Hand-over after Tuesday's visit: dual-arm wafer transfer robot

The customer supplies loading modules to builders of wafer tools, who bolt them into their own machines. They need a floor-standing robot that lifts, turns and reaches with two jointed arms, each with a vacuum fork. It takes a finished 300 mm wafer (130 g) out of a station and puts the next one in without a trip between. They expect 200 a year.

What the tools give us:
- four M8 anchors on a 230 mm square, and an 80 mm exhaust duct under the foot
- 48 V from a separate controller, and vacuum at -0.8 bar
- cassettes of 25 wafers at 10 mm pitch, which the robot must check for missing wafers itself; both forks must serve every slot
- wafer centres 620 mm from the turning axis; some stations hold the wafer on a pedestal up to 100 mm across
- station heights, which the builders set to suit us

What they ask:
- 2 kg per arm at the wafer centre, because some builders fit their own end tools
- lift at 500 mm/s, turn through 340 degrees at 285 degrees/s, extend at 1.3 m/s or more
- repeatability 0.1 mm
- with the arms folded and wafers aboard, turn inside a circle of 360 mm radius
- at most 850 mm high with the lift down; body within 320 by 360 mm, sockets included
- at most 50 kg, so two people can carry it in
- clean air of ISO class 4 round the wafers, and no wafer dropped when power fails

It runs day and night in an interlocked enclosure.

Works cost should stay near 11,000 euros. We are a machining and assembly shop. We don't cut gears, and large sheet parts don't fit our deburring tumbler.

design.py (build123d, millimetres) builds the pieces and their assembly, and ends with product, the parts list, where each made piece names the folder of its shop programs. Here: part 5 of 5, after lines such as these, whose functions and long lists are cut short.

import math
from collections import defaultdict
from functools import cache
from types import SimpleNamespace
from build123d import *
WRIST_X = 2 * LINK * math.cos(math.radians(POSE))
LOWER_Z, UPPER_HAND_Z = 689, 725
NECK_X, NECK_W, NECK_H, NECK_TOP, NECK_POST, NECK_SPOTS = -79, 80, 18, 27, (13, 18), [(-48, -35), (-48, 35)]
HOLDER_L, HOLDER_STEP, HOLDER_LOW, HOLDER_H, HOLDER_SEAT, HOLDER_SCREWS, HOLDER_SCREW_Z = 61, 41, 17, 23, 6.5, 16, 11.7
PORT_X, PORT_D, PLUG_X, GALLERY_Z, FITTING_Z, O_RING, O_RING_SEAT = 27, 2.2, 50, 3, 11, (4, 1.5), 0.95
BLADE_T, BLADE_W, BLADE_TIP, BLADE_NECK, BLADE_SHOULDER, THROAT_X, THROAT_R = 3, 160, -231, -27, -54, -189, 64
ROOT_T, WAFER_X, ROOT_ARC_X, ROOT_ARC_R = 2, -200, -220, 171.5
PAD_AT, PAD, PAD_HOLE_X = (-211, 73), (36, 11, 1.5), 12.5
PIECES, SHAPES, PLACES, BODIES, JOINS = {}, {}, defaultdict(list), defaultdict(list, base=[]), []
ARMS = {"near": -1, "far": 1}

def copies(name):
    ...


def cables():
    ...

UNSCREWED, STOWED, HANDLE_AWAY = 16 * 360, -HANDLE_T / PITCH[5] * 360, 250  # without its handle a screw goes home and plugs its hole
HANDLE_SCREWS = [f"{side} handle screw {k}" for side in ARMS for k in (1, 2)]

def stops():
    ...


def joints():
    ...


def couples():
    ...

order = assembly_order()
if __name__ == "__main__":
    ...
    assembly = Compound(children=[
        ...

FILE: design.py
        *copies("Arm encoder reader"),  # Arm encoder reader
        *copies("Cap screw M3x20"),  # Cap screw M3x20
        *copies("Dowel 3x10"),  # Dowel 3x10
        *copies("Shoulder tie"),  # Shoulder tie
        *copies("Cap screw M3x10"),  # Cap screw M3x10
        *copies("Dowel 6x12"),  # Dowel 6x12
        *copies("Shoulder stop"),  # Shoulder stop
        *copies("Countersunk screw M5x16"),  # Countersunk screw M5x16
        *copies("Shoulder buffer"),  # Shoulder buffer
        *copies("Set screw M8x12"),  # Set screw M8x12
        *copies("Body cover"),  # Body cover
        *copies("Front cover"),  # Front cover
        *copies("Low head screw M3x8"),  # Low head screw M3x8
        *copies("Right cheek"),  # Right cheek
        *copies("Left cheek"),  # Left cheek
        *copies("Connector panel"),  # Connector panel
        *copies("Power socket"),  # Power socket
        *copies("Button screw M3x5"),  # Button screw M3x5
        *copies("Encoder socket"),  # Encoder socket
        *copies("Signal socket"),  # Signal socket
        *copies("Screwlock"),  # Screwlock
        *copies("Service socket"),  # Service socket
        *copies("Bulkhead union"),  # Bulkhead union
        *copies("Union nut"),  # Union nut
        *copies("Non-return valve"),  # Non-return valve
        *copies("Tie saddle"),  # Tie saddle
        *copies("Button screw M3x8"),  # Button screw M3x8
        *copies("Levelling sleeve"),  # Levelling sleeve
        *copies("Sleeve nut"),  # Sleeve nut
        *copies("Seam bar"),  # Seam bar
        *copies("Shell half"),  # Shell half
        *copies("Shell band"),  # Shell band
        *copies("Shoulder hub"),  # Shoulder hub
        *copies("Hub bearing inner ring"),  # Hub bearing inner ring
        *copies("Hub bearing outer ring"),  # Hub bearing outer ring
        *copies("Joint bearing inner ring"),  # Joint bearing inner ring
        *copies("Joint bearing outer ring"),  # Joint bearing outer ring
        *copies("Elbow shaft"),  # Elbow shaft
        *copies("Bearing ring"),  # Bearing ring
        *copies("Elbow spacer"),  # Elbow spacer
        *copies("Tie bearing inner ring"),  # Tie bearing inner ring
        *copies("Tie bearing outer ring"),  # Tie bearing outer ring
        *copies("Elbow tie"),  # Elbow tie
        *copies("Upper link"),  # Upper link
        *copies("Wide arm belt"),  # Wide arm belt
        *copies("Elbow drive pulley"),  # Elbow drive pulley
        *copies("Button screw M4x10"),  # Button screw M4x10
        *copies("Elbow cover"),  # Elbow cover
        *copies("Countersunk screw M3x8"),  # Countersunk screw M3x8
        *copies("Wrist shaft"),  # Wrist shaft
        *copies("Wrist spacer"),  # Wrist spacer
        *copies("Forearm"),  # Forearm
        *copies("Arm belt"),  # Arm belt
        *copies("Wrist pulley"),  # Wrist pulley
        *copies("Lead clip 19"),  # Lead clip 19
        *copies("Link cover"),  # Link cover
        *copies("Tie sleeve"),  # Tie sleeve
        *copies("Shoulder pulley"),  # Shoulder pulley
        *copies("Tie nut"),  # Tie nut
        *copies("Lead clip 32"),  # Lead clip 32
        *copies("Idler eccentric"),  # Idler eccentric
        *copies("Wide idler"),  # Wide idler
        *copies("Idler bearing"),  # Idler bearing
        *copies("Elbow pulley"),  # Elbow pulley
        *copies("Narrow idler"),  # Narrow idler
        *copies("Bracket arm"),  # Bracket arm
        *copies("Riser"),  # Riser
        *copies("Upper wrist housing"),  # Upper wrist housing
        *copies("Wall bush"),  # Wall bush
        *copies("Hand board"),  # Hand board
        *copies("Vacuum valve"),  # Vacuum valve
        *copies("Cap screw M3x16"),  # Cap screw M3x16
        *copies("Vacuum switch"),  # Vacuum switch
        *copies("Blade"),  # Blade
        *copies("Channel strip"),  # Channel strip
        *copies("Vacuum pad"),  # Vacuum pad
        *copies("Blade holder"),  # Blade holder
        *copies("Set screw M4x4"),  # Set screw M4x4
        *copies("Button screw M4x6"),  # Button screw M4x6
        *copies("Set screw M5x6"),  # Set screw M5x6
        *copies("Vacuum fitting"),  # Vacuum fitting
        *copies("O-ring"),  # O-ring
        *copies("Root plate"),  # Root plate
        *copies("Countersunk screw M2x4"),  # Countersunk screw M2x4
        *copies("Clamp plate"),  # Clamp plate
        *copies("Countersunk screw M4x16"),  # Countersunk screw M4x16
        *copies("Neck lid"),  # Neck lid
        *copies("Countersunk screw M3x16"),  # Countersunk screw M3x16
        *copies("Upper wrist lid"),  # Upper wrist lid
        *copies("Bracket foot"),  # Bracket foot
        *copies("Foot lid"),  # Foot lid
        *copies("Arm lid"),  # Arm lid
        *copies("Mapper base"),  # Mapper base
        *copies("Beam emitter"),  # Beam emitter
        *copies("Beam receiver"),  # Beam receiver
        *copies("Sensor cover"),  # Sensor cover
        *copies("Button screw M3x10"),  # Button screw M3x10
        *copies("Mapper cap"),  # Mapper cap
        *copies("Countersunk screw M3x20"),  # Countersunk screw M3x20
        *copies("Lower wrist housing"),  # Lower wrist housing
        *copies("Mapper stalk"),  # Mapper stalk
        *copies("Pedestal"),  # Pedestal
        *copies("Cap screw M4x40"),  # Cap screw M4x40
        *copies("Lower wrist lid"),  # Lower wrist lid
        *copies("Near handle plate"),  # Near handle plate
        *copies("Near grip"),  # Near grip
        *copies("Cap screw M5x12"),  # Cap screw M5x12
        *copies("Button screw M5x12"),  # Button screw M5x12
        *copies("Far handle plate"),  # Far handle plate
        *copies("Far grip"),  # Far grip
        *copies("Countersunk screw M5x12"),  # Countersunk screw M5x12
    ])

    product = {
        "name": "Dual-arm wafer transfer robot",
        "yearly": 200,
        "pieces": PIECES,
        "bodies": dict(BODIES),
        "joins": JOINS,
        "joints": joints(),
        "couples": couples(),
        "stops": stops(),
        "bends": [[f"Stop buffer-{k}", "Stop lever-1"] for k in (1, 2)],
        # Lift: 1.27 N m on a 10 mm lead at 90 %, and twice that at the driver's 20 A. Turn and shoulders: the reducers' ratings, which their motors reach at 70 %.
        "drives": [{"joint": "lift", "by": ["Lift motor-1", "Lift motor shaft-1"], "rated": 700, "peak": 1400, "speed": 500, "brake": True},
                   {"joint": "turn", "by": ["Turn stator-1", "Turn rotor-1"], "rated": 39, "peak": 98, "speed": 285},
                   *({"joint": f"{side} shoulder", "by": [f"Arm stator-{k}", f"Arm rotor-{k}"], "rated": 22, "peak": 43, "speed": 225} for k, side in enumerate(ARMS, 1))],
        # The payload is an arm's rating, as if at the wafer's centre; the thin fork itself carries one wafer of 130 g
        "tools": [{"on": f"Blade-{k}", "at": [WRIST_X + NECK_X - HOLDER_L + WAFER_X, 0, z + HOLDER_SEAT + BLADE_T], "payload_kg": 2} for k, z in ((2, UPPER_HAND_Z), (1, LOWER_Z))],
        # The controller, in its own cabinet, holds the supplies, the four servo drivers and the stop circuit:
        #   48 V, each driver limited to 20 A peak: lift and turn phases by power socket 1, with the brake's pair (24 V, 0.3 A); both shoulders by power socket 2.
        #   Their cores are FEP, of 1.5 mm2 for the lift and 0.75 mm2 for the others. No mains enters the robot; the ninth pole of power socket 1 earths the frame at the foot.
        #   5 V, 0.6 A: the four absolute encoders, each on its own shielded cable from the encoder socket to its driver. They count turns without a battery,
        #   so no axis needs homing; a gauge pin in its zero holes is each axis' datum after a repair.
        #   They commutate the motors too; the arm motors' Hall sensors stay unwired.
        #   24 V, 1.5 A: signal socket 1 to the junction board's fuse; from there to the fan, and by each arm's cable to the hand board, valve, vacuum switch and mapper.
        #   Signal socket 1 also brings the two valve outputs; signal socket 2 takes the vacuum switches and the mapper to the controller's inputs.
        #   The two-channel stop cuts the 48 V and the brake's 24 V, so that the brake closes, and shorts the motors' phases, which brakes turn and shoulders.
        #   The valves rest open and keep the wafers.
        #   Static: pads, blade, holder and wrist housing touch on bare metal; the hand board leads their charge through 1 Mohm to 0 V, which the junction board bonds to the frame.
        #   Vacuum comes by the two lower unions and their non-return valves; the upper two unions are spare, for edge-grip forks.
        "cables": cables(),
        "order": order,
        # It is bolted down in the interlocked enclosure of a wafer tool, which keeps hands from the arms and from the gap that closes between shell and connector box.
        # Its four anchor bolts, and the exhaust duct under its fan, belong to that tool.
        "stands": False,
        "mounted": ["Foot plate-1"],
        "show": [{"move": dict.fromkeys(HANDLE_SCREWS, UNSCREWED), "seconds": 0.2}, {"move": {f"{side} handle": HANDLE_AWAY for side in ARMS}, "seconds": 0.3},
                 {"move": {"turn": -60, **dict.fromkeys(HANDLE_SCREWS, STOWED)}, "seconds": 0.4}, {"move": {"far shoulder": -50}, "seconds": 0.4}, {"move": {"lift": 240}, "seconds": 0.8},
                 {"move": {"far shoulder": 0}, "seconds": 0.4}, {"move": {"turn": 60, "lift": 200}, "seconds": 0.7},
                 {"move": {"far shoulder": 90}, "seconds": 0.6}, {"move": {"lift": 212}, "seconds": 0.2}, {"move": {"far shoulder": 0}, "seconds": 0.6},
                 {"move": {"lift": 176, "near shoulder": 90}, "seconds": 0.6}, {"move": {"lift": 164}, "seconds": 0.2}, {"move": {"near shoulder": 0}, "seconds": 0.6}],
        "spec": {"grams": 42000, "volts": 48,
                 "flows": [{"of": "air", "bar": -0.75, "bore": 0.8, "in": [WRIST_X + NECK_X - HOLDER_L + PAD_AT[0] + PAD_HOLE_X, PAD_AT[1], z + HOLDER_SEAT + BLADE_T],
                            "out": [WRIST_X + NECK_X + 2, 0, z + FITTING_Z]} for z in (LOWER_Z, UPPER_HAND_Z)]},
    }
